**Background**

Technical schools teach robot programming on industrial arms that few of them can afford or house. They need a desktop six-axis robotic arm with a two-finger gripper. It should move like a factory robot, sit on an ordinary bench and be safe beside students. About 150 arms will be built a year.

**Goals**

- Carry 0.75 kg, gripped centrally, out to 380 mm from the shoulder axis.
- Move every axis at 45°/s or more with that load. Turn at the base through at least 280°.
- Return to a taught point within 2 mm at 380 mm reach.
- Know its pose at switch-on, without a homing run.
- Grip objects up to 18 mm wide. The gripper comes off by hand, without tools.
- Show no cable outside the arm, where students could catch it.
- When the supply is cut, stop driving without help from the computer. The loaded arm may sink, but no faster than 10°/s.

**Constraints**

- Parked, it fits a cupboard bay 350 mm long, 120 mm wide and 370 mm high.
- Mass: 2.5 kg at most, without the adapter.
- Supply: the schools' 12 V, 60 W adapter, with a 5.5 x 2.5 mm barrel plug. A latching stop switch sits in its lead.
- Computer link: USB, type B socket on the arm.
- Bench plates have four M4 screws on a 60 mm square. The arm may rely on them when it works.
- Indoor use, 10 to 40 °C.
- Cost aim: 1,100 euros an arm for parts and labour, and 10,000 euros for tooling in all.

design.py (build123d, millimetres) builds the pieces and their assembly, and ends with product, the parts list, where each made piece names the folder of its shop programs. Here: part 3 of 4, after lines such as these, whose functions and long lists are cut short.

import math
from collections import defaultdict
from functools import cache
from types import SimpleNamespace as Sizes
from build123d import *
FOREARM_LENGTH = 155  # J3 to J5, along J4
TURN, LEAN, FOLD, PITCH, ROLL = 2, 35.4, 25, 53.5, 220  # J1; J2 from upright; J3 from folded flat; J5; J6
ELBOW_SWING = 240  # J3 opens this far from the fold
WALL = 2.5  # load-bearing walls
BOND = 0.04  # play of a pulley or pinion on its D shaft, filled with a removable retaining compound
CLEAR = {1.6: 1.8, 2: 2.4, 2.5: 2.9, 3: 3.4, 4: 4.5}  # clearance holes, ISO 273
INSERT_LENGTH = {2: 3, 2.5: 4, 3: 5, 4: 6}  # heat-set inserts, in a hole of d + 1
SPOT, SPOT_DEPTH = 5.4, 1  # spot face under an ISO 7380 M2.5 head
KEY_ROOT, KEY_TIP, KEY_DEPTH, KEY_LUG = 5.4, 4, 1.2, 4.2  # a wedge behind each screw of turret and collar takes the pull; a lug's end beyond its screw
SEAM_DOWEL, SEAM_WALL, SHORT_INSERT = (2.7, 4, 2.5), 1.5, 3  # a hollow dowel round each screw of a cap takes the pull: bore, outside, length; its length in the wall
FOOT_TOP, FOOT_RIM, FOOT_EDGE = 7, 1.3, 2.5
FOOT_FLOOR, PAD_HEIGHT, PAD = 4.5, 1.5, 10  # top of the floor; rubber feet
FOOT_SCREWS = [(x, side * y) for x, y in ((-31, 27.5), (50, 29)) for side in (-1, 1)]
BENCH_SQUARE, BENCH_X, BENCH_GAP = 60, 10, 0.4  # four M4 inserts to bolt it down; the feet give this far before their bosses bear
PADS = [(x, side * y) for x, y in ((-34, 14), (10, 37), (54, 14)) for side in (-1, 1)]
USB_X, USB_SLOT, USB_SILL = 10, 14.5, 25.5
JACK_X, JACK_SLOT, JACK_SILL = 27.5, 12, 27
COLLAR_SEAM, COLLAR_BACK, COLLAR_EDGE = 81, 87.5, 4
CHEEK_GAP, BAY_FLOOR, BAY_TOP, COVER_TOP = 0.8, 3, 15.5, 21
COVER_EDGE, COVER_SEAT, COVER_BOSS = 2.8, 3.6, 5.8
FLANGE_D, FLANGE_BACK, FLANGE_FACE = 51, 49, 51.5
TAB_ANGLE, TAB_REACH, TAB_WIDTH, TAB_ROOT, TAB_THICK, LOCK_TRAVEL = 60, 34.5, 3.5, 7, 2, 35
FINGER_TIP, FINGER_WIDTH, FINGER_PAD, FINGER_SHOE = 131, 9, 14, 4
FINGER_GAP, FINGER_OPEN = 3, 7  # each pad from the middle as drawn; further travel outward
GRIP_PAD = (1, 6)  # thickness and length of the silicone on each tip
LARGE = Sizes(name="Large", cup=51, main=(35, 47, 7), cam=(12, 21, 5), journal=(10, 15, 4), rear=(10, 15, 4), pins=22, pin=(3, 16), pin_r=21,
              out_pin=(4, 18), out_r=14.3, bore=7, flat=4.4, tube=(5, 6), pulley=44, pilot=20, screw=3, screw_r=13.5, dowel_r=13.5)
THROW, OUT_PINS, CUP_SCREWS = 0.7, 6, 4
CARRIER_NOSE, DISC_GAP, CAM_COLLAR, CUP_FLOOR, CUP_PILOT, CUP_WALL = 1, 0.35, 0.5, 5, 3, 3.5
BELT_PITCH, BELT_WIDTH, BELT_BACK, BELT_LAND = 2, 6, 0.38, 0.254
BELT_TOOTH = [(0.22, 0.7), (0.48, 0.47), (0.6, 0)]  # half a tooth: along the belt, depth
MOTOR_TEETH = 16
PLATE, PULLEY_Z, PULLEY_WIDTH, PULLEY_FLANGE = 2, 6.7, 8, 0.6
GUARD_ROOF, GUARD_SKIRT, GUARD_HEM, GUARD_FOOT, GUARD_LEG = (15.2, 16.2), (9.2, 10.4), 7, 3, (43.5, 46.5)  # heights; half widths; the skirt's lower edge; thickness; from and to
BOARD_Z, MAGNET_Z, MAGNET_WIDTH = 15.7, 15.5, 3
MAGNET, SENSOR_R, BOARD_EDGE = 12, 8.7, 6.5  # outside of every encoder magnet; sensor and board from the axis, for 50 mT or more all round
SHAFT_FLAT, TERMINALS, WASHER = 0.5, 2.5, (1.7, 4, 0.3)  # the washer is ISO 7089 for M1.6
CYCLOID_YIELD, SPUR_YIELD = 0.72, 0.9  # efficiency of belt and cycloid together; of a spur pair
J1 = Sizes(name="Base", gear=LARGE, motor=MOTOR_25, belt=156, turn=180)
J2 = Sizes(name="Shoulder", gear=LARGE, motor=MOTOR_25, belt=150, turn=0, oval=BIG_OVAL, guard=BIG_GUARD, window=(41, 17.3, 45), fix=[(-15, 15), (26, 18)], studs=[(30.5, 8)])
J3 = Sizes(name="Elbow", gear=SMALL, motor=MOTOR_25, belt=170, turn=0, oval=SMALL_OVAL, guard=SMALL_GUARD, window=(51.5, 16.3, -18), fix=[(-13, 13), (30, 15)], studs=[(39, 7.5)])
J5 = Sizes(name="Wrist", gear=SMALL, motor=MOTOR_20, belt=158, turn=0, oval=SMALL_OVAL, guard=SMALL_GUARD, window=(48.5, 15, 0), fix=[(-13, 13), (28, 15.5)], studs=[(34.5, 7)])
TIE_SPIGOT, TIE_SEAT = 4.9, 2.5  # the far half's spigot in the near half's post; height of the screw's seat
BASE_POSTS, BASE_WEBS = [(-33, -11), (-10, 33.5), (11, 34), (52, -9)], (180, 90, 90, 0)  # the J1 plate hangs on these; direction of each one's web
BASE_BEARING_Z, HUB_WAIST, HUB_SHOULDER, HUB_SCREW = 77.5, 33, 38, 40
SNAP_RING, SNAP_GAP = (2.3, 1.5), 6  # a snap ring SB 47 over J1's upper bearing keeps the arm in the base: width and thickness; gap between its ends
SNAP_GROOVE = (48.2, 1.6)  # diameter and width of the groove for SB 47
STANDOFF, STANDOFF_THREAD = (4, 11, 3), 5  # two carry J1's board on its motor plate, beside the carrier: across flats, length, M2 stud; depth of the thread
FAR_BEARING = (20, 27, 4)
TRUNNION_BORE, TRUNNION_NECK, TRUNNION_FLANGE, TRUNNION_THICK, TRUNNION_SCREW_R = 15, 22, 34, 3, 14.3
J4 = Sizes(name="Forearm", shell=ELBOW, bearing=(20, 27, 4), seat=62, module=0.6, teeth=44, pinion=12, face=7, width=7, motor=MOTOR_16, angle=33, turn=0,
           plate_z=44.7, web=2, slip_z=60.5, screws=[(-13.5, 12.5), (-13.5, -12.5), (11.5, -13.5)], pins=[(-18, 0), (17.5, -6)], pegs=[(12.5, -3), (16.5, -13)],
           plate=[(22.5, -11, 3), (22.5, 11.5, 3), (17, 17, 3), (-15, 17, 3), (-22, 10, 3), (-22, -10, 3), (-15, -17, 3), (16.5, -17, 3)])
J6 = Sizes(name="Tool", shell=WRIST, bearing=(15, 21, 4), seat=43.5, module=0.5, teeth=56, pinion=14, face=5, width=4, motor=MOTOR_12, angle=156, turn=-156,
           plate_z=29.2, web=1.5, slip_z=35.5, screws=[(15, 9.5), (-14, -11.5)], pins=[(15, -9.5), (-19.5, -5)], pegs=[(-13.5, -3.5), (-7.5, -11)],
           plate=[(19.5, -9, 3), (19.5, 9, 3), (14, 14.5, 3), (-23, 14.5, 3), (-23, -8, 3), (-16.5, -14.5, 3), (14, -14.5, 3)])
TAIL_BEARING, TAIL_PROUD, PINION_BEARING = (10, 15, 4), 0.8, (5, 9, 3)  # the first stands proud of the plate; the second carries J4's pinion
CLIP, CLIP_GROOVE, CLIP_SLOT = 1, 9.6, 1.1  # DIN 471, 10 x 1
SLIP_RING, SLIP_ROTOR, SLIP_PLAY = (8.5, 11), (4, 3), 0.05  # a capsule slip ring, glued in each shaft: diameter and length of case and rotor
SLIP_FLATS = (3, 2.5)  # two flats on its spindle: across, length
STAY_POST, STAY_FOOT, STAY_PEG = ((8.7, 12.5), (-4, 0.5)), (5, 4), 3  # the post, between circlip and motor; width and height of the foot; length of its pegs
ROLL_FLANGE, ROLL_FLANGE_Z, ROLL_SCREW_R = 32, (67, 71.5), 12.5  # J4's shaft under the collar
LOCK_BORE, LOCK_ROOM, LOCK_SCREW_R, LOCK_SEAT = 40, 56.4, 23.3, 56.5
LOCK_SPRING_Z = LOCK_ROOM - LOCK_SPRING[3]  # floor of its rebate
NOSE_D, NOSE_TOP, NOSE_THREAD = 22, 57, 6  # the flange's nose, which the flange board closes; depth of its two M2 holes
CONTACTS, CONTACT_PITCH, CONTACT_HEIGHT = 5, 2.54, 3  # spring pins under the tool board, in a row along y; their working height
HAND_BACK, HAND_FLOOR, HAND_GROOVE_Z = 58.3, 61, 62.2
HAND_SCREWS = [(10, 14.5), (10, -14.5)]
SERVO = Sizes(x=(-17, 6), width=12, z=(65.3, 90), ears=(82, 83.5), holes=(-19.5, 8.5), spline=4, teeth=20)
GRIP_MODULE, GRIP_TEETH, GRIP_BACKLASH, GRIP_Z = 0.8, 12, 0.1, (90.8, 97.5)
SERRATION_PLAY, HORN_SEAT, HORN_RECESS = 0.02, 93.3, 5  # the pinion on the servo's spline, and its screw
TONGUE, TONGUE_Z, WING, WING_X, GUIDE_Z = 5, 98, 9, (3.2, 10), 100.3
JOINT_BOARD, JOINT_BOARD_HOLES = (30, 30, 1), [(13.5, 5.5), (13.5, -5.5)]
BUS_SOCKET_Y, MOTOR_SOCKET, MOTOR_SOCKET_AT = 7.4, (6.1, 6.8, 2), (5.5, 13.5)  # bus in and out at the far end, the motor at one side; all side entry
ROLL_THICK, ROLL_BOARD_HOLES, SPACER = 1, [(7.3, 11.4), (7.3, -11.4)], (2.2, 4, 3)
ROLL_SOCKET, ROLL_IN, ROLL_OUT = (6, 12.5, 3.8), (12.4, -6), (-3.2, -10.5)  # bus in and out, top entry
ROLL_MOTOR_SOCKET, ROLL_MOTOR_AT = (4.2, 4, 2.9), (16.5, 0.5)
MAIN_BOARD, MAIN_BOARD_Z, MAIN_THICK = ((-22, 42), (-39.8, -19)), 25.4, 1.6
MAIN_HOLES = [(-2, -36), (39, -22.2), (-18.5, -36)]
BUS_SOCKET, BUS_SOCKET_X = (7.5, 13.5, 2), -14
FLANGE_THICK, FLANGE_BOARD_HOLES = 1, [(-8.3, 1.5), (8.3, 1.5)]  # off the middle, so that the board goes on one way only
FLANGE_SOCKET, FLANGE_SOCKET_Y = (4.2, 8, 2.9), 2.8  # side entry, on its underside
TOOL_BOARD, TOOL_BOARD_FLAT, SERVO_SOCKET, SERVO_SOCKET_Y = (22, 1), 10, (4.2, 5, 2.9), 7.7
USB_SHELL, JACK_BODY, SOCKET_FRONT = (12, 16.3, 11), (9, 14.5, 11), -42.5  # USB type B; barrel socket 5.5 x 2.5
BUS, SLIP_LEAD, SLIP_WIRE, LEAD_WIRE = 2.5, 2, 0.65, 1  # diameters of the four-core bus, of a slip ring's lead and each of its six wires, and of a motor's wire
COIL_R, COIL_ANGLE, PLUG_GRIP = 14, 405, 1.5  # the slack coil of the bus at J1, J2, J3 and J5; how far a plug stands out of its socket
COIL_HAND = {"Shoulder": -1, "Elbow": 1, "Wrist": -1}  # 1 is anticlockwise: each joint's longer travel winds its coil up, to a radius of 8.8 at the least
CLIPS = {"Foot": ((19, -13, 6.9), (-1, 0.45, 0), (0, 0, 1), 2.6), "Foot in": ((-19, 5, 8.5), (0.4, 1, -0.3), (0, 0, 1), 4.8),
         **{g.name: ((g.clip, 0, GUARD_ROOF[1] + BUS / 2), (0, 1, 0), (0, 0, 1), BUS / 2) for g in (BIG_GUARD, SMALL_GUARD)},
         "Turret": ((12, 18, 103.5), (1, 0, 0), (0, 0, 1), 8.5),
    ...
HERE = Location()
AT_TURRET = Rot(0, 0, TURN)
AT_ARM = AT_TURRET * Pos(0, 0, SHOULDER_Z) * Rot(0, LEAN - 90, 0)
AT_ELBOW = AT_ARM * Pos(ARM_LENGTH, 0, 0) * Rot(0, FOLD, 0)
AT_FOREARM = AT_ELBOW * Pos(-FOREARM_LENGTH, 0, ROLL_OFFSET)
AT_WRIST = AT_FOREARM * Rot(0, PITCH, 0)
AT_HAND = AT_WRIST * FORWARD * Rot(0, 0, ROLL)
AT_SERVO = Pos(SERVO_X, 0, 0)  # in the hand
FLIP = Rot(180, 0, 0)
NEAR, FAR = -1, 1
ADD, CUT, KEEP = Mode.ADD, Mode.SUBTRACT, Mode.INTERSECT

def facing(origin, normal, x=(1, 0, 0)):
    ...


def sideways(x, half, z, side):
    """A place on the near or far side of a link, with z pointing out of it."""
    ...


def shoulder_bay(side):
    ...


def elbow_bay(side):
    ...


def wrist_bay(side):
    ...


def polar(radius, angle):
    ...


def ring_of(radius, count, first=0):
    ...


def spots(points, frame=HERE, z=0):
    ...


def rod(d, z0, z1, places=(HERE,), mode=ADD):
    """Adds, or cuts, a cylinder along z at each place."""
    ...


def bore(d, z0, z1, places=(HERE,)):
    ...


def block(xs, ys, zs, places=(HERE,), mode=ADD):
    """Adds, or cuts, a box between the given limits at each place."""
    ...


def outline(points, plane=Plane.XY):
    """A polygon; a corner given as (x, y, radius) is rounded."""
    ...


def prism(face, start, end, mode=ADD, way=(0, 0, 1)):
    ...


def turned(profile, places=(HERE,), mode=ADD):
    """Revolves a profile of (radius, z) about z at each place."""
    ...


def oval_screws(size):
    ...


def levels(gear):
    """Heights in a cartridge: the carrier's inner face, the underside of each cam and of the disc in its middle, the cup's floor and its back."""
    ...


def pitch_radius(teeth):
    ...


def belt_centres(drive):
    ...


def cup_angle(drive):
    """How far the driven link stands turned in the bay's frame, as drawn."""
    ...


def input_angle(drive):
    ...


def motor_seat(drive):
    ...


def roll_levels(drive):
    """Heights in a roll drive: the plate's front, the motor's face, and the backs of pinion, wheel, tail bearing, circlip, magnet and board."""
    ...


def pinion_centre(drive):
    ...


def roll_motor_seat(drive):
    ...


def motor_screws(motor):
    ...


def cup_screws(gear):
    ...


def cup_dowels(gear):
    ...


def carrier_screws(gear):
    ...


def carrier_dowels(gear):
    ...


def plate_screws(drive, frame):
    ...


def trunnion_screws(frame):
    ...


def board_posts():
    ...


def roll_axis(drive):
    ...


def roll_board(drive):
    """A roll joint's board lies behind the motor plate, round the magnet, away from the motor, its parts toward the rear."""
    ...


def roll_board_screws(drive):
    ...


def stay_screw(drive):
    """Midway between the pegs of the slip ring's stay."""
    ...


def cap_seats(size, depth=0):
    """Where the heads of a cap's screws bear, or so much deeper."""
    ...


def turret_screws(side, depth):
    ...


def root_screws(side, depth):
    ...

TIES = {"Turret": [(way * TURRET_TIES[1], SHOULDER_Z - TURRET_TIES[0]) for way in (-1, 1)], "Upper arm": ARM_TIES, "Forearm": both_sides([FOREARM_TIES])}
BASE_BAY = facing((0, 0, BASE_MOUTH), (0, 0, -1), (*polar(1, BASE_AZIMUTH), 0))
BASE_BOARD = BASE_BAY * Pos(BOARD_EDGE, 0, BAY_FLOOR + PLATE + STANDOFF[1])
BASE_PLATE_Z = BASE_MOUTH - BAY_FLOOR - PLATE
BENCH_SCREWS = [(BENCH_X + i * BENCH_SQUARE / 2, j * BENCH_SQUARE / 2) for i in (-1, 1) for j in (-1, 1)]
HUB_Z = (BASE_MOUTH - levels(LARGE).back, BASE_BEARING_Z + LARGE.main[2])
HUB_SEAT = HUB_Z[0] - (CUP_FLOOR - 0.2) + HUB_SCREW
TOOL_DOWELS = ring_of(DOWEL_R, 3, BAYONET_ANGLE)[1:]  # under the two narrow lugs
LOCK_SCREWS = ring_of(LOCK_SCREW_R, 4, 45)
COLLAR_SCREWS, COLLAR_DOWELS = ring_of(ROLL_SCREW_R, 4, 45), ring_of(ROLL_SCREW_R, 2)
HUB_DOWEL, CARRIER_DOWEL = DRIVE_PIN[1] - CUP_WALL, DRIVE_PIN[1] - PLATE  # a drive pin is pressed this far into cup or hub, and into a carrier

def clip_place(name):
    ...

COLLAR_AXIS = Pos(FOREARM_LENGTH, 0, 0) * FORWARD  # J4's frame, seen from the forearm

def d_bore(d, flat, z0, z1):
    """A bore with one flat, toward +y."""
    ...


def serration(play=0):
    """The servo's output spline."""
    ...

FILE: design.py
def make_flange_board():
    with BuildPart() as board:
        rod(NOSE_D, 0, FLANGE_THICK)
        bore(CLEAR[2], 0, FLANGE_THICK, spots(FLANGE_BOARD_HOLES))
    return board.part


def make_tool_board():
    with BuildPart() as board:
        rod(TOOL_BOARD[0], 0, TOOL_BOARD[1])
        block((-TOOL_BOARD[0], TOOL_BOARD[0]), (-TOOL_BOARD[0], -TOOL_BOARD_FLAT), (0, TOOL_BOARD[1]), mode=CUT)
    return board.part


# ======== Bought parts
def make_screw(standard, d, length):
    """ISO 7380 button head, ISO 4762 cap head or ISO 10642 countersunk head, each with a hexagon socket."""
    r, tip = d / 2, 0.12 * d
    shank = [(0, -length), (r - tip, -length), (r, tip - length)]
    if standard == "ISO7380":
        head, top = {2.5: (2.35, 1.4), 3: (2.85, 1.65)}[d]
        profile = [(r, 0), (head, 0), (head, 0.25 * top), (0.75 * head, 0.75 * top, head / 2), (0.45 * head, top), (0, top)]
    elif standard == "ISO4762":
        head, top = {1.6: 1.5, 2: 1.9, 2.5: 2.25, 3: 2.75}[d], d
        profile = [(r, 0), (head, 0), (head, 0.9 * top), (head - 0.1 * top, top), (0, top)]
    else:
        head, top = 1.12 * d, 0
        profile = [(r, r - head), (head, 0), (0, 0)]
    with BuildPart() as screw:
        turned(shank + profile)
        with BuildSketch(Plane.XY.offset(top)):
            RegularPolygon({1.6: 1.5, 2: 1.5, 2.5: 1.5, 3: 2}[d] / 2, 6, major_radius=False)
        extrude(amount=-0.42 * d, mode=CUT)
    return screw.part


def make_tapping_screw(length):
    with BuildPart() as screw:
        turned([(0, -length), (0.2, -length), (1.1, 1.76 - length), (1.1, 0), (2.1, 0), (2.1, 1.05), (1.4, 1.83), (0, 1.83)])
        block((-1.1, 1.1), (-0.25, 0.25), (0.9, 2), [HERE, Rot(0, 0, 90)], CUT)
    return screw.part


def make_sleeve(inside, outside, z0, z1):
    """A heat-set insert, a washer, a spacer or a ring magnet."""
    with BuildPart() as sleeve:
        rod(outside, z0, z1)
        bore(inside, z0, z1)
    return sleeve.part


def make_insert(d):
    return make_sleeve(d, d + 1, -INSERT_LENGTH[d], 0)


def make_dowel(d, length):
    with BuildPart() as pin:
        turned([(0, 0), (0.4 * d, 0), (d / 2, 0.1 * d), (d / 2, length - 0.1 * d), (0.4 * d, length), (0, length)])
    return pin.part


def make_seam_dowel():
    inside, r, length = SEAM_DOWEL[0] / 2, SEAM_DOWEL[1] / 2, SEAM_DOWEL[2]
    with BuildPart() as dowel:
        turned([(inside, 0), (inside, -length), (r - 0.15, -length), (r, 0.15 - length), (r, -0.15), (r - 0.15, 0)])
    return dowel.part

def make_bearing_ring(bearing, outer):
    a, b, width = bearing[0] / 2, bearing[1] / 2, bearing[2]
    race, lip, edge = a + 0.32 * (b - a), a + 0.68 * (b - a), 0.15
    with BuildPart() as ring:
        if outer:
            turned([(race + 0.05, 0.3), (lip, 0.3), (lip, 0), (b - edge, 0), (b, edge), (b, width - edge), (b - edge, width), (lip, width), (lip, width - 0.3), (race + 0.05, width - 0.3)])
        else:
            turned([(a + edge, 0), (race, 0), (race, width), (a + edge, width), (a, width - edge), (a, edge)])
    return ring.part


def make_motor_case(motor):
    centre = [Pos(motor.offset, 0, 0)]
    with BuildPart() as case:
        rod(motor.d, -motor.gearbox, 0, centre)
        rod(motor.d - 0.6, -motor.length, -motor.gearbox, centre)
        if motor.flats < motor.d:
            block((-motor.flats / 2, motor.flats / 2), (-motor.d / 2, motor.d / 2), (-motor.gearbox, 0))
            block((-motor.flats / 2, motor.flats / 2), (-motor.d, motor.d), (-motor.length, 0), mode=KEEP)
        rod(motor.d / 4, -motor.length - 1.5, -motor.length, centre)
        block((-0.8, 0.8), (-0.2, 0.2), (-motor.length - TERMINALS, -motor.length), spots([(motor.offset, way * 0.35 * motor.d) for way in (-1, 1)]))
        rod(motor.boss[0], 0, motor.boss[1])
        bore(motor.shaft + 0.04, -5, PLATE)
        bore(motor.screw, -motor.grip, 0, spots(motor_screws(motor)))
    return case.part


def make_motor_shaft(motor):
    with BuildPart() as shaft:
        rod(motor.shaft, -5, motor.reach)
        block((-motor.shaft, motor.shaft), (motor.shaft / 2 - SHAFT_FLAT, motor.shaft), (motor.seat, motor.reach), mode=CUT)
    return shaft.part


def make_pulley(teeth, d, flat):
    tip = pitch_radius(teeth) - BELT_LAND
    with BuildPart() as pulley:
        with BuildSketch():
            Circle(tip)
            with PolarLocations(tip, teeth):
                Polygon((0.3, 0.72), (-0.5, 0.55), (-0.75, 0.25), (-0.75, -0.25), (-0.5, -0.55), (0.3, -0.72), align=None, mode=CUT)
        extrude(amount=PULLEY_WIDTH)
        if teeth == MOTOR_TEETH:  # the large pulley has no flanges, so that a slack belt slides off it
            rod(2 * tip + 2.3, 0, PULLEY_FLANGE, [HERE, Pos(0, 0, PULLEY_WIDTH - PULLEY_FLANGE)])
        d_bore(d + BOND, flat + BOND / 2, 0, PULLEY_WIDTH)
    return pulley.part


def make_belt(drive):
    """Drawn round its pulleys, its teeth in their grooves."""
    r1, r2, apart = pitch_radius(drive.gear.pulley), pitch_radius(MOTOR_TEETH), belt_centres(drive)
    slant = math.asin((r1 - r2) / apart)
    wrap, run = r1 * (math.pi / 2 + slant), apart * math.cos(slant)

    def point(s, h):  # s clockwise along the pitch line from the far side of the large pulley, h outside it
        s %= drive.belt
        s, way = (s, 1) if s < drive.belt / 2 else (drive.belt - s, -1)
        if s < wrap:
            return -(r1 + h) * math.cos(s / r1), way * (r1 + h) * math.sin(s / r1)
        if s < wrap + run:
            return (r1 + h) * math.sin(slant) + (s - wrap) * math.cos(slant), way * ((r1 + h) * math.cos(slant) - (s - wrap) * math.sin(slant))
        angle = (drive.belt / 2 - s) / r2
        return apart + (r2 + h) * math.cos(angle), way * (r2 + h) * math.sin(angle)

    first = -math.radians(input_angle(drive)) * r1
    tooth = [(-u, depth) for u, depth in BELT_TOOTH[::-1]] + BELT_TOOTH
    teeth = [point(first + k * BELT_PITCH + u, -BELT_LAND - depth + 0.03) for k in range(drive.belt // BELT_PITCH) for u, depth in tooth]
    a, b, c, d = (point(s, BELT_BACK) for s in (wrap, wrap + run, -wrap - run, -wrap))
    with BuildPart() as belt:
        with BuildLine() as back:
            Line(a, b)
            ThreePointArc(b, (apart + r2 + BELT_BACK, 0), c)
            Line(c, d)
            ThreePointArc(d, (-r1 - BELT_BACK, 0), a)
        extrude(Face(back.wire(), [Wire.make_polygon(teeth)]), amount=BELT_WIDTH, dir=(0, 0, 1))
    return belt.part


def make_circlip():
    with BuildPart() as clip:
        with BuildSketch():
            with Locations((0, -0.35)):
                Circle(CLIP_GROOVE / 2 + 1.45)
            with Locations((-2.3, 6.1), (2.3, 6.1)):
                Circle(1.6)
                Circle(0.75, mode=CUT)
            Circle(CLIP_GROOVE / 2, mode=CUT)
            with Locations((0, 7)):
                Rectangle(1, 6, mode=CUT)
        extrude(amount=CLIP)
    return clip.part


def make_snap_ring():
    """Sprung into its groove. It has no lugs, so that the turret plate's boss turns inside it."""
    r = SNAP_GROOVE[0] / 2
    with BuildPart() as ring:
        rod(2 * r, 0, SNAP_RING[1])
        bore(2 * (r - SNAP_RING[0]), 0, SNAP_RING[1])
        block((-SNAP_GAP / 2, SNAP_GAP / 2), (0, r), (0, SNAP_RING[1]), mode=CUT)
    return ring.part


def make_cable_bush():
    """Lines a trunnion's bore; its four barbed arms snap behind it."""
    r, top, end = TRUNNION_BORE / 2 - 0.05, BAY_FLOOR + TRUNNION_THICK, -FAR_BEARING[2] - 0.1
    with BuildPart() as bush:
        turned([(r - 1, end - 1.4), (r - 0.3, end - 1.4), (r + 0.6, end), (r, end), (r, top), (r + 2.5, top), (r + 2.5, top + 1.2), (r - 1, top + 1.2, 1)])
        block((-2 * r, 2 * r), (-0.75, 0.75), (end - 2, BAY_FLOOR), [HERE, Rot(0, 0, 90)], CUT)
    return bush.part


def make_wave_washer(inside, outside, sheet, height):
    """Three waves, at its working height."""
    wave = (height - sheet) / 2
    rims = [Edge.make_spline([(*polar(d / 2, angle), wave + wave * math.cos(math.radians(3 * angle))) for angle in range(0, 360, 10)], periodic=True) for d in (inside, outside)]
    with BuildPart() as washer:
        extrude(Face.make_surface_from_curves(*rims), amount=sheet, dir=(0, 0, 1))
    return washer.part


def slip_ring_rotor(play, mode=ADD):
    """The spindle and the drum of rings, or their room in the case."""
    rod(SLIP_ROTOR[0] + play, -SLIP_ROTOR[1], 1, mode=mode)
    rod(SLIP_ROTOR[0] + 1.5 + play, 1, SLIP_RING[1] - 1, mode=mode)


def make_slip_ring_case():
    with BuildPart() as case:
        rod(SLIP_RING[0], 0, SLIP_RING[1])
        slip_ring_rotor(0.04, CUT)
    return case.part


def make_slip_ring_rotor():
    with BuildPart() as rotor:
        slip_ring_rotor(0)
        block((-SLIP_ROTOR[0], SLIP_ROTOR[0]), (SLIP_FLATS[0] / 2, SLIP_ROTOR[0]), (-SLIP_ROTOR[1], SLIP_FLATS[1] - SLIP_ROTOR[1]), [HERE, Rot(0, 0, 180)], CUT)
    return rotor.part


def make_finger_pad():
    with BuildPart() as pad:
        block((FINGER_GAP, FINGER_GAP + GRIP_PAD[0]), (-FINGER_PAD / 2, FINGER_PAD / 2), (FINGER_TIP - GRIP_PAD[1], FINGER_TIP))
    return pad.part


def make_rubber_foot():
    with BuildPart() as foot:
        turned([(0, 0), (PAD / 2, 0), (0.42 * PAD, -PAD_HEIGHT), (0, -PAD_HEIGHT)])
    return foot.part


def make_servo_case():
    half = SERVO.width / 2
    with BuildPart() as case:
        block(SERVO.x, (-half, half), SERVO.z)
        with BuildSketch(Plane.XY.offset(SERVO.ears[0])):
            with Locations((sum(SERVO.holes) / 2, 0)):
                SlotCenterToCenter(SERVO.holes[1] - SERVO.holes[0], 4.6)
        extrude(amount=SERVO.ears[1] - SERVO.ears[0])
        bore(CLEAR[2], *SERVO.ears, spots([(x, 0) for x in SERVO.holes]))
        bore(SERVO.spline + 0.04, SERVO.z[1] - 4, SERVO.z[1])
    return case.part


def make_servo_output():
    with BuildPart() as output:
        rod(SERVO.spline, SERVO.z[1] - 4, SERVO.z[1])
        prism(outline(serration()), SERVO.z[1], HORN_SEAT - 0.1)
        bore(2.5, HORN_SEAT - 6, HORN_SEAT)
    return output.part


def contact_places():
    return [(0, (k - (CONTACTS - 1) / 2) * CONTACT_PITCH) for k in range(CONTACTS)]


def make_tool_contacts():
    """A strip of spring pins, hanging from z = 0."""
    half = CONTACT_PITCH / 2
    with BuildPart() as contacts:
        block((-half, half), (-CONTACTS * half, CONTACTS * half), (-CONTACT_HEIGHT * 0.7, 0))
        rod(1, -CONTACT_HEIGHT, 0, spots(contact_places()))
    return contacts.part


def make_standoff():
    """It stands on z = 0, with its stud below."""
    flats, length, stud = STANDOFF
    with BuildPart() as standoff:
        with BuildSketch():
            RegularPolygon(flats / 2, 6, major_radius=False)
        extrude(amount=length)
        rod(2, -stud, 0)
        bore(2, length - STANDOFF_THREAD, length)
    return standoff.part


def make_usb_socket():
    """USB type B, its mouth toward -y."""
    width, length, height = USB_SHELL
    mouth = [(-4.2, 1.6), (4.2, 1.6), (4.2, 7.7), (2.7, 9.4), (-2.7, 9.4), (-4.2, 7.7)]
    with BuildPart() as socket:
        block((-width / 2, width / 2), (0, length), (0, height))
        prism(outline(mouth, Plane.XZ), 0, 9, CUT, (0, 1, 0))
    return socket.part


def make_usb_tongue():
    with BuildPart() as tongue:
        block((-2.8, 2.8), (0.8, 9), (3.9, 7.1))
    return tongue.part


def make_power_socket():
    """For a 5.5 x 2.5 barrel plug, its mouth toward -y."""
    width, length, height = JACK_BODY
    axis = [sideways(0, 0, 6.5, FAR)]
    with BuildPart() as socket:
        block((-width / 2, width / 2), (0, 3.5), (0, height))
        block((-width / 2, width / 2), (0, length), (0, 6.5))
        rod(width - 0.4, 0, length, axis)
        bore(6.4, 0, 9.5, axis)
        rod(2.45, 1.5, 9.5, axis)
    return socket.part


def make_socket(length, width, height):
    """A keyed wire-to-board socket, its mouth at x = 0 toward +x."""
    with BuildPart() as socket:
        block((-length, 0), (-width / 2, width / 2), (0, height))
        block((-0.6 * length, 0), (-0.4 * width, 0.4 * width), (0.2 * height, 0.8 * height), mode=CUT)
        block((-0.6 * length, 0), (0.2 * width, 0.3 * width), (0.2 * height, height), mode=CUT)
    return socket.part


def make_plug(length, width, height):
    with BuildPart() as plug:
        block((-0.6 * length, PLUG_GRIP), (-0.4 * width, 0.4 * width), (0.2 * height, 0.8 * height))
        block((-0.6 * length, PLUG_GRIP), (0.2 * width, 0.3 * width), (0.2 * height, height))
    return plug.part


# ======== Putting it together: each copy's place, body and joins, and the steps of assembly
PLACES, BODIES, JOINS, JOINTS, COUPLES, DRIVES = defaultdict(list), defaultdict(list), [], [], [], []


def put(piece, body, place, on=None, join="press"):
    """Places a copy and returns its name; `on` is the copy that it is joined to."""
    PLACES[piece].append(place)
    name = f"{piece}-{len(PLACES[piece])}"
    BODIES[body].append(name)
    if on:
        JOINS.append([name, on, join])
    return name


def copies(piece, shape):
    return [place * shape for place in PLACES[piece]]


def point(frame, x=0, y=0, z=0):
    return [round(v, 3) for v in (frame * Pos(x, y, z)).position]


def direction(frame, sign=1):
    return [round(sign * v, 5) + 0 for v in Plane(frame).z_dir]


def step(names, frame=None, sign=1, travel=60):
    """Puts copies in from the frame's +z side, or its -z side."""
    names = [names] if isinstance(names, str) else names
    return {"put": names, "from": direction(frame, sign), "travel": travel} if frame else {"put": names}


def group(name, steps, frame, sign=1, travel=120):
    return [{"group": name, "steps": steps}, step("@" + name, frame, sign, travel)]


def fasten(piece, body, places, on=None, travel=18):
    """Screws, inserts or pins: one step for all that come from one side."""
    sides = defaultdict(list)
    for place in places:
        sides[tuple(direction(place))].append(put(piece, body, place, on))
    return [{"put": names, "from": list(way), "travel": travel} for way, names in sides.items()]


def inserts(d, body, host, places, travel=8):
    return fasten(f"Insert M{d}", body, places, host, travel)


def bearing_name(bearing):
    return "Bearing {}x{}x{}".format(*bearing)


def bearing_at(bearing, place, inner, outer):
    """inner and outer: the body of each ring, and the copy that it is pressed on or into."""
    return [put(f"{bearing_name(bearing)} {ring} ring", body, place, host) for ring, (body, host) in (("inner", inner), ("outer", outer))]


def hinge(name, on, moves, at, axis, travel=None):
    JOINTS.append({"name": name, "type": "hinge", "on": on, "moves": moves, "at": at, "axis": axis, **({"range": travel} if travel else {})})


def rate(joint, by, motor, ratio, efficiency):
    DRIVES.append({"joint": joint, "by": by, "rated": round(motor.torque * ratio * efficiency, 2), "peak": round(motor.peak * ratio * efficiency, 2),
                   "speed": round(motor.rpm * 6 / ratio), "brake": False})


def upright(x, y, top, size, turn=0):
    """The mouth of a top-entry socket on a board; unturned, its row lies along y."""
    return Pos(x, y, top + size[0]) * Rot(0, 0, turn) * facing((size[2] / 2, 0, 0), (-1, 0, 0), (0, 0, 1))


JOINT_MOUTHS = [("Bus", Pos(JOINT_BOARD[0], way * BUS_SOCKET_Y, JOINT_BOARD[2])) for way in (1, -1)] + [("Motor", Pos(*MOTOR_SOCKET_AT, JOINT_BOARD[2]) * Rot(0, 0, 90))]
ROLL_MOUTHS = [("Roll", upright(*at, ROLL_THICK, ROLL_SOCKET, 90)) for at in (ROLL_IN, ROLL_OUT)] + [("Roll motor", upright(*ROLL_MOTOR_AT, ROLL_THICK, ROLL_MOTOR_SOCKET))]
TOOL_MOUTHS = [("Servo", upright(0, SERVO_SOCKET_Y, TOOL_BOARD[1], SERVO_SOCKET, 90))]
FLANGE_MOUTHS = [("Flange", facing((0, FLANGE_SOCKET_Y, 0), (0, 0, -1), (0, -1, 0)))]
MAIN_MOUTH = facing((BUS_SOCKET_X, MAIN_BOARD[1][1], MAIN_BOARD_Z), (0, 0, -1), (0, 1, 0))
SOCKETS = {"Bus": BUS_SOCKET, "Motor": MOTOR_SOCKET, "Roll": ROLL_SOCKET, "Roll motor": ROLL_MOTOR_SOCKET, "Servo": SERVO_SOCKET, "Flange": FLANGE_SOCKET}


def fitted_board(piece, body, place, mouths, on=None, side=1):
    """Steps for a board with its sockets, and the plug in each."""
    board = put(piece, body, place, on, "glue")
    return [step(board), *[step([put(f"{kind} socket", body, place * mouth, board, "solder"), put(f"{kind} plug", body, place * mouth)], place, side, 10) for kind, mouth in mouths]]


def cycloid_drive(drive, joint, fixed, moving, frame, axis, travel):
    """One belt and cycloid drive. The carrier is fast to the fixed link and the cup turns the moving one."""
    gear, motor, z, size = drive.gear, drive.motor, levels(drive.gear), drive.gear.name
    spin, rotor = f"{joint} input", f"{joint} motor"
    at_cup, at_shaft = frame * Rot(0, 0, cup_angle(drive)), frame * Rot(0, 0, input_angle(drive))
    cup_copy, carrier_copy = put(f"{size} cup", moving, at_cup), put(f"{size} carrier", fixed, frame)
    shaft, tube = put(f"{size} eccentric shaft", spin, at_shaft), put(f"{size} encoder tube", moving, at_cup * Pos(0, 0, z.back - CUP_PILOT), cup_copy, "glue")
    ring_pins = fasten(f"{size} ring pin", moving, spots(ring_of(gear.pin_r, gear.pins), at_cup, z.back), cup_copy, 30)
    out_pins = fasten(f"{size} output pin", fixed, [p * Pos(0, 0, -gear.out_pin[1]) for p in [q * FLIP for q in spots(ring_of(gear.out_r, OUT_PINS), frame, z.discs[1])]], carrier_copy, 20)
    drive_pins = fasten("Drive pin", moving, [p * FLIP for p in spots(cup_dowels(gear), at_cup, z.back + HUB_DOWEL)], cup_copy, 10)
    plate_pins = fasten("Drive pin", fixed, spots(carrier_dowels(gear), frame, BAY_FLOOR - CARRIER_DOWEL), carrier_copy, 10)
    hinge(joint, fixed, moving, point(frame), axis, travel)
    hinge(spin, fixed, spin, point(frame), axis)
    shaft_steps = [step(shaft)]
    for k, (way, cam, low) in enumerate(zip((1, -1), z.cams, z.discs), 1):
        body, centre = f"{joint} disc {k}", frame * Pos(*polar(way * THROW, input_angle(drive)), cam)
        disc = put(f"{size} cycloid disc", body, centre * Pos(0, 0, low - cam) * Rot(0, 0, 90 - 90 * way))
        # Each bearing is pressed into its disc by the outer ring, and then onto its cam by the inner one
        shaft_steps += group(f"{body} with bearing", [step(disc), step(bearing_at(gear.cam, centre, (spin, shaft), (body, disc)), frame, way, 10)], frame, way, 35)
        hinge(body, spin, body, point(centre), axis)
        COUPLES.append({"follows": body, "drive": spin, "ratio": -1, "between": [disc, out_pins[0]["put"][0]], "planet": True})
        if way > 0:
            bearing_pin = ring_pins[0]["put"][round((input_angle(drive) - cup_angle(drive) + 50) * gear.pins / 360) % gear.pins]
            COUPLES.insert(-1, {"follows": spin, "drive": joint, "ratio": gear.pins, "between": [disc, bearing_pin], "planet": True})
    rear = bearing_at(gear.rear, frame * Pos(0, 0, z.floor - gear.rear[2]), (spin, None), (moving, cup_copy))
    front = bearing_at(gear.journal, frame * Pos(0, 0, z.lip), (spin, None), (fixed, carrier_copy))
    main = bearing_at(gear.main, frame * Pos(0, 0, -gear.main[2]), (fixed, carrier_copy), (moving, cup_copy))
    cartridge = {"group": f"{joint} cartridge", "steps": [
        step(cup_copy), *ring_pins, *drive_pins, step(tube, frame, -1, 50), step(rear, frame, 1, 45), *group(f"{joint} eccentric", shaft_steps, frame, 1, 45),
        *group(f"{joint} carrier", [step(carrier_copy), *out_pins, *plate_pins, step(front, frame, -1, 20), step(main, frame, -1, 25)], frame, 1, 45)]}

    seat, along = frame * motor_seat(drive), frame * Pos(belt_centres(drive), 0, BAY_FLOOR)
    turn = Rot(0, 0, (input_angle(drive) * gear.pulley / MOTOR_TEETH + drive.belt // BELT_PITCH * 180 / MOTOR_TEETH) % (360 / MOTOR_TEETH))
    parts = [put(f"{motor.name} case", fixed, seat), put(f"{motor.name} shaft", rotor, along * turn)]
    small = put("Motor pulley", rotor, along * turn * Pos(0, 0, motor.seat), parts[1], "glue")
    large = put(f"{size} input pulley", spin, at_shaft * Pos(0, 0, PULLEY_Z), shaft, "glue")
    belt = put(f"{drive.name} belt", fixed, frame * Pos(0, 0, PULLEY_Z + (PULLEY_WIDTH - BELT_WIDTH) / 2))
    magnet = put(f"{size} encoder magnet", moving, at_cup * Pos(0, 0, MAGNET_Z), tube, "glue")
    hinge(rotor, fixed, rotor, point(along), axis)
    COUPLES.append({"follows": rotor, "drive": spin, "between": [small, large], "belt": belt})
    rate(joint, parts, motor, gear.pins * gear.pulley / MOTOR_TEETH, CYCLOID_YIELD)
    return Sizes(cartridge=cartridge, name=f"@{joint} cartridge", at_cup=at_cup,
                 motor=[step(parts, frame, -1, 70), *fasten("Button screw M2.5x5", fixed, spots(motor_screws(motor), seat, PLATE))],
                 bolts=fasten("Button screw M2.5x8", fixed, spots(carrier_screws(gear), frame, BAY_FLOOR + PLATE), travel=25),
                 belt=[step([large, small], frame, 1, 25), {"put": [belt], "in_place": "wound"}, step(magnet, frame, 1, 15)])


def fork_drive(drive, joint, link, fixed, moving, at_link, bay_of, travel):
    """A pitch joint: the two halves of the fixed link, with the drive in the near bay and the trunnion in the far one."""
    near, far = at_link * bay_of(NEAR), at_link * bay_of(FAR)
    unit = cycloid_drive(drive, joint, fixed, moving, near, direction(far), travel)
    halves = {NEAR: put(f"{link} near half", fixed, at_link), FAR: put(f"{link} far half", fixed, at_link)}
    unit.halves, covers = {}, []
    for side, frame in ((NEAR, near), (FAR, far)):
        unit.halves[side] = [step(halves[side]), *inserts(2.5, fixed, halves[side], spots(oval_screws(drive.oval), frame, BAY_TOP))]
        covers += [step(put("Shoulder cover" if drive is J2 else "Small cover", fixed, frame * Pos(0, 0, BAY_TOP)), frame, 1, 20),
                   *fasten("Button screw M2.5x8", fixed, spots(oval_screws(drive.oval), frame, BAY_TOP + COVER_SEAT))]
    unit.halves[NEAR] += [*inserts(2.5, fixed, halves[NEAR], [at_link * sideways(x, -1.2, z, FAR) for x, z in TIES[link]]),
                          step(put(f"{drive.name} motor plate", fixed, near * Pos(0, 0, BAY_FLOOR), halves[NEAR]), near, 1, 25),
                          *fasten("Countersunk screw M2x4", fixed, plate_screws(drive, near)), *unit.motor]
    unit.trunnion = put("Trunnion", fixed, far)
    unit.halves[FAR] += [step(unit.trunnion, far, 1, 30), step(put("Cable bush", fixed, far, unit.trunnion, "snap"), far, 1, 30),
                         *fasten("Countersunk screw M2.5x5", fixed, trunnion_screws(far))]
    unit.ties = fasten("Button screw M2.5x8", fixed, [at_link * sideways(x, TIE_SEAT, z, FAR) for x, z in TIES[link]], travel=55)
    unit.close = [*unit.belt, step(put(drive.guard.name, fixed, near), near, 1, 20), *fasten("Cap screw M2x5", fixed, spots(drive.guard.screws, near, BAY_FLOOR + PLATE + GUARD_FOOT)),
                  *group(f"{joint} board", fitted_board("Joint board", fixed, near * Pos(BOARD_EDGE, 0, BOARD_Z), JOINT_MOUTHS), near, 1, 15),
                  *fasten("Tapping screw 2.2x6.5", fixed, spots(board_posts(), near, BOARD_Z + JOINT_BOARD[2])), *covers]
    behind = [p * FLIP for p in spots(cup_screws(drive.gear), unit.at_cup, levels(drive.gear).back - CUP_WALL)]
    unit.into_hub = [unit.cartridge, step(unit.name, near, 1, 45), *fasten(f"Button screw M{drive.gear.screw}x8", moving, behind, travel=45)]
    unit.far_bearing = lambda host: step(bearing_at(FAR_BEARING, far * Pos(0, 0, -FAR_BEARING[2]), (fixed, None), (moving, host)), far, 1, 15)
    unit.far_half = halves[FAR]
    return unit


def roll_drive(drive, joint, shell, fixed, moving, at_link, roll, pitch_unit, travel):
    """A housing with its pitch cartridge, and its cap with the whole roll drive and its board. The bus is plugged in before the cap is pushed home."""
    axis, motor, rotor, z = at_link * roll_axis(drive), drive.motor, f"{joint} motor", roll_levels(drive)
    at_shaft, seat, ratio = axis * Rot(0, 0, roll), axis * roll_motor_seat(drive), drive.teeth / drive.pinion
    body, lid = put(f"{shell} housing", fixed, at_link), put(f"{shell} cap", fixed, at_link)
    shaft, plate = put("Forearm shaft" if drive is J4 else "Tool flange", moving, at_shaft), put(f"{drive.name} motor plate", fixed, axis * Pos(0, 0, drive.plate_z))
    front = bearing_at(drive.bearing, axis * Pos(0, 0, drive.seat), (moving, shaft), (fixed, lid))
    tail = bearing_at(TAIL_BEARING, axis * Pos(0, 0, z.tail), (moving, shaft), (fixed, None))
    wheel = put(f"{drive.name} wheel", moving, at_shaft * Pos(0, 0, z.wheel), shaft, "glue")
    at_rotor = seat * Rot(0, 0, 180 + 180 / drive.pinion - (roll - drive.angle) * ratio - drive.turn)
    parts = [put(f"{motor.name} case", fixed, seat), put(f"{motor.name} shaft", rotor, at_rotor)]
    pinion = put("Forearm pinion" if drive is J4 else "Roll pinion", rotor, at_rotor * Pos(0, 0, motor.seat), parts[1], "glue")
    slip_ring = [put("Slip ring case", moving, at_shaft * Pos(0, 0, drive.slip_z), shaft, "glue"), put("Slip ring rotor", fixed, axis * Pos(0, 0, drive.slip_z))]
    hinge(joint, fixed, moving, point(axis, z=drive.seat), direction(axis), travel)
    hinge(rotor, fixed, rotor, point(seat), direction(axis))
    COUPLES.append({"follows": rotor, "drive": joint, "ratio": -ratio, "between": [pinion, wheel]})
    rate(joint, parts, motor, ratio, SPUR_YIELD)
    heads, behind = spots(motor_screws(motor), seat, drive.web), axis * Pos(0, 0, drive.plate_z)
    cap_steps = [step(lid), *inserts(2, fixed, lid, [p * FLIP for p in spots(drive.screws, axis, z.front)]), step(front, axis, 1, 15)]
    if drive is J4:
        screws = fasten("Countersunk screw M2x5", fixed, heads)
        cap_steps.append(step(bearing_at(PINION_BEARING, axis * Pos(*pinion_centre(drive), z.room), (rotor, None), (fixed, lid)), axis, -1, 25))
    else:  # the washers keep the tips out of the N20's gears
        screws = fasten("Washer M1.6", fixed, heads) + fasten("Cap screw M1.6x3", fixed, [p * Pos(0, 0, WASHER[2]) for p in heads])
    motor_steps = [step(plate), *fasten("Plate pin", fixed, spots(drive.pins, behind), plate, 12), step(parts, axis, -1, 15), *screws, step(pinion, axis, 1, 10)]
    board, posts = axis * roll_board(drive), roll_board_screws(drive)
    cap_steps += [*group(f"{joint} shaft", [step(shaft), step(slip_ring, axis, 1, 25)], axis, 1, 35), step(wheel, axis, -1, 30),
                  *group(f"{joint} motor", motor_steps, axis, -1, 30), *fasten("Cap screw M2x8", fixed, [p * FLIP for p in spots(drive.screws, behind)]),
                  step(put("Tail spring", fixed, axis * Pos(0, 0, z.tail + TAIL_BEARING[2])), axis, -1, 20), step(tail, axis, -1, 20),
                  step(put("Circlip", moving, at_shaft * Pos(0, 0, z.clip), shaft, "snap"), axis, -1, 12),
                  step(put("Roll encoder magnet", moving, at_shaft * Pos(0, 0, z.magnet), shaft, "glue"), axis, -1, 12),
                  # The stay slides on over the slip ring's lead, whose contacts are crimped on after that
                  step(put(f"{drive.name} slip ring stay", fixed, axis), axis, -1, 30),
                  *fasten("Cap screw M2x8", fixed, [p * FLIP for p in spots([stay_screw(drive)], behind, -STAY_FOOT[1])]),
                  *fasten("Board spacer", fixed, [p * FLIP for p in spots(posts, behind)]), *group(f"{joint} board", fitted_board("Roll board", fixed, board, ROLL_MOUTHS), axis, -1, 15),
                  *fasten("Cap screw M2x8", fixed, spots(ROLL_BOARD_HOLES, board, ROLL_THICK))]
    seats, floors = ([at_link * p for p in cap_seats(drive.shell, depth)] for depth in (0, SEAM_DOWEL[2]))
    steps = [step(body), *fasten("Short insert M2.5", fixed, floors, body, 8), *pitch_unit.into_hub, pitch_unit.far_bearing(body),
             *group(f"{shell} cap", cap_steps, axis, 1, 55), *fasten("Seam dowel", fixed, seats, travel=8), *fasten("Button screw M2.5x5", fixed, seats)]
    return Sizes(steps=steps, shaft=shaft)


def build_base():
    """The J1 drive hangs in the shell, complete with its board and sensor. The foot goes on last, so that four screws lay open the belt and both boards."""
    shell, foot = put("Base shell", "base", HERE), put("Foot plate", "base", HERE)
    unit = cycloid_drive(J1, "J1", "base", "turret", BASE_BAY, [0, 0, 1], [-160 - TURN, 160 - TURN])
    top = MAIN_BOARD_Z + MAIN_THICK
    board = put("Main board", "base", Pos(0, 0, MAIN_BOARD_Z))
    usb = [put("USB socket", "base", Pos(USB_X, SOCKET_FRONT, top), board, "solder"), put("USB socket tongue", "base", Pos(USB_X, SOCKET_FRONT, top))]
    board_steps = [step(board), step(usb, HERE, 1, 15), step(put("Power socket", "base", Pos(JACK_X, SOCKET_FRONT, top), board, "solder"), HERE, 1, 15),
                   step([put("Bus socket", "base", MAIN_MOUTH, board, "solder"), put("Bus plug", "base", MAIN_MOUTH)], HERE, -1, 10)]
    own_board = [*fasten("Board standoff", "base", spots(board_posts(), BASE_BAY, BAY_FLOOR + PLATE)),
                 *group("J1 board", fitted_board("Joint board", "base", BASE_BOARD, JOINT_MOUTHS), BASE_BAY, 1, 15),
                 *fasten("Cap screw M2x5", "base", spots(JOINT_BOARD_HOLES, BASE_BOARD, JOINT_BOARD[2]))]
    foot_steps = [step(foot), *inserts(4, "base", foot, [p * FLIP for p in spots(BENCH_SCREWS, z=BENCH_GAP)]),
                  step([put("Rubber foot", "base", p, foot, "glue") for p in spots(PADS, z=PAD_HEIGHT)], HERE, -1, 10),
                  *group("main board", board_steps, HERE, 1, 30), *fasten("Tapping screw 2.2x6.5", "base", spots(MAIN_HOLES, z=top))]
    hub, plate = put("Base hub", "turret", AT_TURRET * Pos(0, 0, HUB_Z[0])), put("Turret plate", "turret", AT_TURRET)
    hub_steps = [step(hub), *fasten("Drive pin", "turret", spots(cup_dowels(LARGE), AT_TURRET, HUB_Z[1] - HUB_DOWEL), hub, 10)]
    drive_steps = [step(put("Base motor plate", "base", Pos(0, 0, BASE_PLATE_Z))), unit.cartridge, step(unit.name, HERE, 1, 40), *unit.bolts, *unit.motor, *unit.belt,
                   *own_board, *group("hub", hub_steps, HERE, 1, 15)]
    plate_steps = [step(plate), *inserts(2.5, "turret", plate, [AT_TURRET * p for side in (NEAR, FAR) for p in turret_screws(side, WALL + KEY_DEPTH)])]
    return [step(shell), *inserts(3, "base", shell, [p * FLIP for p in spots(FOOT_SCREWS, z=FOOT_TOP) + spots(BASE_POSTS, z=BASE_PLATE_Z + PLATE)], 32),
            step(bearing_at(LARGE.main, Pos(0, 0, BASE_BEARING_Z), ("turret", hub), ("base", shell)), HERE, 1, 15),
            step(put("Snap ring", "base", Pos(0, 0, HUB_Z[1]), shell, "snap"), HERE, 1, 12),
            *group("J1 drive", drive_steps, HERE, -1, 95), *fasten("Button screw M3x8", "base", [p * FLIP for p in spots(BASE_POSTS, z=BASE_PLATE_Z)], travel=35),
            *group("turret plate", plate_steps, HERE, 1, 20), *fasten("Cap screw M3x40", "turret", spots(cup_screws(LARGE), AT_TURRET, HUB_SEAT), travel=55),
            *group("foot", foot_steps, HERE, -1, 45), *fasten("Button screw M3x8", "base", [p * FLIP for p in spots(FOOT_SCREWS, z=FOOT_TOP - 3)])]

def build_gripper(flange):
    """The gripper and its lock."""
    base, sides, at_servo = put("Gripper base", "hand", AT_HAND), [AT_HAND, AT_HAND * Rot(0, 0, 180)], AT_HAND * AT_SERVO
    servo = [put("Servo case", "hand", at_servo), put("Servo output", "grip pinion", at_servo)]
    pinion = put("Gripper pinion", "grip pinion", at_servo * Pos(0, 0, GRIP_Z[0]))
    shells, fingers = [put("Gripper shell", "hand", p) for p in sides], [put("Finger", f"finger {k}", p) for k, p in enumerate(sides, 1)]
    jaws = [{"group": f"finger {k}", "steps": [step(finger), step(put("Finger pad", f"finger {k}", p, finger, "glue"), p * Rot(0, 90, 0), -1, 5)]}
            for k, (finger, p) in enumerate(zip(fingers, sides), 1)]
    along, per_degree = AT_HAND * Rot(0, 90, 0), math.radians(GRIP_MODULE * GRIP_TEETH / 2)
    hinge("grip", "hand", "grip pinion", point(at_servo, z=GRIP_Z[0]), direction(AT_HAND, -1), [-FINGER_GAP / per_degree, FINGER_OPEN / per_degree])
    # The servo closes until its current reaches the limit that the tool board sends it: its rated torque, some 14 N a pad, which it holds for good
    DRIVES.append({"joint": "grip", "by": servo, "rated": 0.2, "peak": 0.5, "speed": 400, "brake": False})
    for k, (finger, way) in enumerate(zip(fingers, (1, -1)), 1):
        JOINTS.append({"name": f"finger {k}", "type": "slide", "on": "hand", "moves": f"finger {k}", "at": point(AT_HAND, way * WING_X[1], 0, GUIDE_Z),
                       "axis": direction(along, way), "range": [-FINGER_GAP, FINGER_OPEN]})
        COUPLES.append({"follows": f"finger {k}", "drive": "grip", "ratio": per_degree, "between": [finger, pinion]})
    bell = [step(shells[0]), jaws[0], step("@finger 1", along, -1, 30), *group("second jaw", [step(shells[1]), jaws[1], step("@finger 2", along, 1, 30)], along, -1, 30)]
    lock, ring = put("Lock housing", "hand", AT_HAND), put("Lock ring", "lock ring", AT_HAND)
    spring = put("Lock spring", "lock ring", AT_HAND * Pos(0, 0, LOCK_SPRING_Z))
    hinge("tool lock", "hand", "lock ring", point(AT_HAND, z=LOCK_SPRING_Z), direction(AT_HAND), [0, LOCK_TRAVEL])
    JOINTS[-1]["holds_by"] = [spring, lock]
    at_tool, at_flange = AT_HAND * Pos(0, 0, HAND_FLOOR), AT_HAND * Pos(0, 0, NOSE_TOP)
    tool_board = fitted_board("Tool board", "hand", at_tool, TOOL_MOUTHS, base)
    tool_board.append(step(put("Tool contacts", "hand", at_tool, tool_board[0]["put"][0], "solder"), AT_HAND, -1, 10))
    steps = [step(base), *group("tool board", tool_board, AT_HAND, -1, 20),
             step(servo, AT_HAND, 1, 20), *fasten("Tapping screw 2.2x6.5", "hand", spots([(x, 0) for x in SERVO.holes], at_servo, SERVO.ears[1])), step(pinion, AT_HAND, 1, 10),
             *fasten("Button screw M2.5x5", "grip pinion", [at_servo * Pos(0, 0, HORN_SEAT)]),
             *group("bell", bell, AT_HAND, 1, 40), *fasten("Tapping screw 2.2x9.5", "hand", [p * FLIP for side in sides for p in spots(HAND_SCREWS, side, HAND_BACK + 2.5)]),
             *group("lock housing", [step(lock), *fasten("Cap screw M2x8", "hand", spots(LOCK_SCREWS, AT_HAND, LOCK_SEAT))], AT_HAND, -1, 15),
             {"group": "lock ring", "steps": [step(ring), step(spring, AT_HAND, 1, 10)]},
             {**step("@lock ring", AT_HAND, -1, 15), "turn": {"at": point(AT_HAND), "axis": direction(AT_HAND), "angle": LOCK_TRAVEL}}]
    return [*fasten("Tool dowel", "hand", spots(TOOL_DOWELS, AT_HAND, FLANGE_BACK), flange, 12),
            *group("flange board", fitted_board("Flange board", "hand", at_flange, FLANGE_MOUTHS, side=-1), AT_HAND, 1, 12),
            *fasten("Cap screw M2x5", "hand", spots(FLANGE_BOARD_HOLES, at_flange, FLANGE_THICK)),
            *group("gripper", steps, AT_HAND, 1, 20)]


UNFOLD = {"J2": 180 - FOLD, "J4": 60, "J5": 60}


def build_robot():
    order = build_base()
    shoulder = fork_drive(J2, "J2", "Turret", "turret", "upper arm", AT_TURRET, shoulder_bay, [-90 - LEAN, 90 - LEAN])
    elbow = fork_drive(J3, "J3", "Upper arm", "upper arm", "elbow", AT_ARM, elbow_bay, [0, ELBOW_SWING])
    wrist = fork_drive(J5, "J5", "Forearm", "forearm", "wrist", AT_FOREARM, wrist_bay, [-100 - PITCH, 100 - PITCH])
    j4 = roll_drive(J4, "J4", "Elbow", "elbow", "forearm", AT_ELBOW, 0, elbow, [-160, 160])
    j6 = roll_drive(J6, "J6", "Wrist", "wrist", "hand", AT_WRIST, ROLL, wrist, [-180, 180])
    for joint in JOINTS:
        if joint["name"] in UNFOLD:
            joint["after"] = {"J3": UNFOLD[joint["name"]]}
    far, roll = AT_TURRET * sideways(0, 0, 0, FAR), AT_FOREARM * COLLAR_AXIS
    collar = put("Forearm collar", "forearm", AT_FOREARM)
    collar_steps = [step(collar), *inserts(2.5, "forearm", collar, [AT_FOREARM * p for side in (NEAR, FAR) for p in root_screws(side, WALL + KEY_DEPTH)])]
    low = {side: fasten("Button screw M2.5x6", "turret", [AT_TURRET * p for p in turret_screws(side, SPOT_DEPTH)]) for side in (NEAR, FAR)}
    root = {side: fasten("Button screw M2.5x6", "forearm", [AT_FOREARM * p for p in root_screws(side, SPOT_DEPTH)]) for side in (NEAR, FAR)}
    # Every screw into metal takes a drop of removable threadlocker.
    return [*order,
            *group("turret near half", shoulder.halves[NEAR], far, -1), *low[NEAR],
            *group("upper arm near half", elbow.halves[NEAR] + shoulder.into_hub, far), *shoulder.bolts,
            *group("elbow", j4.steps, far), *elbow.bolts,
            *group("upper arm far half", [*elbow.halves[FAR], shoulder.far_bearing(elbow.far_half)], far), *elbow.ties,
            *group("turret far half", shoulder.halves[FAR], far), *low[FAR], *shoulder.ties,
            *fasten("Drive pin", "forearm", spots(COLLAR_DOWELS, roll, ROLL_FLANGE_Z[0]), j4.shaft, 10),
            *group("collar", collar_steps, roll, 1, 20), *fasten("Button screw M2.5x6", "forearm", spots(COLLAR_SCREWS, roll, FOREARM_LENGTH - COLLAR_SEAM)),
            *group("forearm near half", wrist.halves[NEAR], far, -1), *root[NEAR],
            *group("wrist", j6.steps, far), *wrist.bolts,
            *group("forearm far half", wrist.halves[FAR], far), *root[FAR], *wrist.ties,
            *shoulder.close, *elbow.close, *wrist.close, *build_gripper(j6.shaft)]


ORDER = build_robot()


# ======== Cables
# Each lead is threaded with its contacts crimped on, which then snap into its plugs; the plugs are listed with their boards
def leg(body, frame, *points):
    """Stations: a point, or the name of a clip, which also gives the heading."""
    clips = {p: Plane(frame * clip_place(p)) for p in points if p in CLIPS}
    return [(body, clips[p].origin, clips[p].x_dir) if p in clips else (body, Vector(point(frame, *p)), None) for p in points]


def back(stations):
    return [(body, at, held and -held) for body, at, held in stations[::-1]]


def along_axis(body, frame, way, *heights):
    return [(body, Vector(point(frame, z=z)), Vector(direction(frame, way))) for z in heights]


def plugs(body, board, mouths):
    """For each plug of a board, the station at which its lead leaves it."""
    return [[(body, Vector(point(board * mouth, PLUG_GRIP, 0, SOCKETS[kind][2] / 2)), Plane(board * mouth).x_dir)] for kind, mouth in mouths]


def coil(first, low, high, hand=-1):
    """A loose turn round a joint's axis, which widens or tightens as the joint moves, so that the bus bends and hardly twists."""
    return [(*polar(COIL_R, first + hand * angle), low + (high - low) * angle / COIL_ANGLE) for angle in range(0, COIL_ANGLE + 1, 45)]


def cable(d, finish, stations):
    """A cable through the stations, each on its body; outside a clip or plug it heads midway between its neighbours."""
    runs = [(b[1] - a[1]).normalized() for a, b in zip(stations, stations[1:])]
    heads = [runs[0], *[(u + v).normalized() for u, v in zip(runs, runs[1:])], runs[-1]]
    return {"d": d, "finish": finish, "through": [[body, [round(v, 2) for v in at], [round(v, 3) for v in held or head]] for (body, at, held), head in zip(stations, heads)]}


def bay_leads(drive, body, frame):
    """From a joint board's plugs, over the guard and down through the window: bus in, bus out, and the motor's leads."""
    clip = drive.guard.name
    ways = {"Shoulder": ([(43.5, 10.5, 17.5), (45.5, 16, 14.5), (44.5, 19.5, 8), (42.5, 20, 0)],
                         [(47, -6, 17.6), clip, (49.7, 7.5, 17.5), (48.8, 12.8, 15.2), (45.3, 15, 8.5), (39.5, 15, 1)],
                         [(15.5, 21.5, 17), (27.5, 22, 13), (35.5, 19.5, 8), (41, 17.5, 1)]),
            "Elbow": ([(44, 9.5, 17.5), (48.5, 14.5, 14), (50.5, 17.5, 3)],
                      [(50, -6, 17.6), clip, (52.7, 7.5, 17.5), (53.3, 12.8, 15.3), (54.2, 15.2, 9.5), (55, 15.5, 1)],
                      [(15.5, 19.5, 16.5), (27.5, 18, 13), (41, 15, 10.5), (48, 14.5, 6.5), (51.5, 14.5, 1.5)]),
            "Wrist": ([(44, 9.5, 17.5), (48, 14.5, 13), (48.5, 14.5, 0)],
                      [(50, -6, 17.6), clip, (52.7, 7.5, 17.5), (53, 12.8, 15.3), (52.8, 15, 9.5), (52.5, 15, 3)],
                      [(17.5, 20, 14.5), (25, 16.5, 12.5), (39.5, 14, 9), (45, 14, 2)])}[drive.name]
    return [plug + leg(body, frame, *way) for plug, way in zip(plugs(body, frame * Pos(BOARD_EDGE, 0, BOARD_Z), JOINT_MOUTHS), ways)]


def round_far_bay(drive, fixed, moving, frame):
    """Out of the far window, through the clip, round the coil under the cover, and in through the trunnion."""
    rise = {"Shoulder": [(42, -17.5, 0), (37, -16, 7)], "Wrist": [(48.5, -15, 0), (42.5, -14.5, 7)],
            "Elbow": [(52, -16, 0), (53, -12.5, 7.5), (54, -3, 10), (51.5, 7.5, 10), (43.5, 13, 10)]}[drive.name]
    hand = COIL_HAND[drive.name]
    return (leg(fixed, frame, *rise, drive.name, *coil(90 * hand, 9.5, 17, hand), (-12.5, 4 * hand, 17.5), (-9, -2 * hand, 16.5), (-3, -3.5 * hand, 12))
            + along_axis(fixed, frame, -1, 2) + along_axis(moving, frame, -1, -2.5))


def motor_leads(motor, body, seat, way):
    """Two wires side by side along the way, then each to its terminal."""
    leads = []
    for side, colour in ((1, "red plastic"), (-1, "black plastic")):
        beside, stations = way[0][2].cross(Plane(seat).z_dir + Plane(seat).y_dir / 4), []
        for (on, at, held), (_, ahead, _) in zip(way, way[1:] + way[-2:-1]):
            run = held or (ahead - at).normalized()
            beside = (beside - run * run.dot(beside)).normalized()
            stations.append((on, at + beside * side * LEAD_WIRE / 2, held))
        leads.append(cable(LEAD_WIRE, colour, stations + leg(body, seat, (motor.offset, side * 0.35 * motor.d, -motor.length - TERMINALS + 0.3))))
    return leads
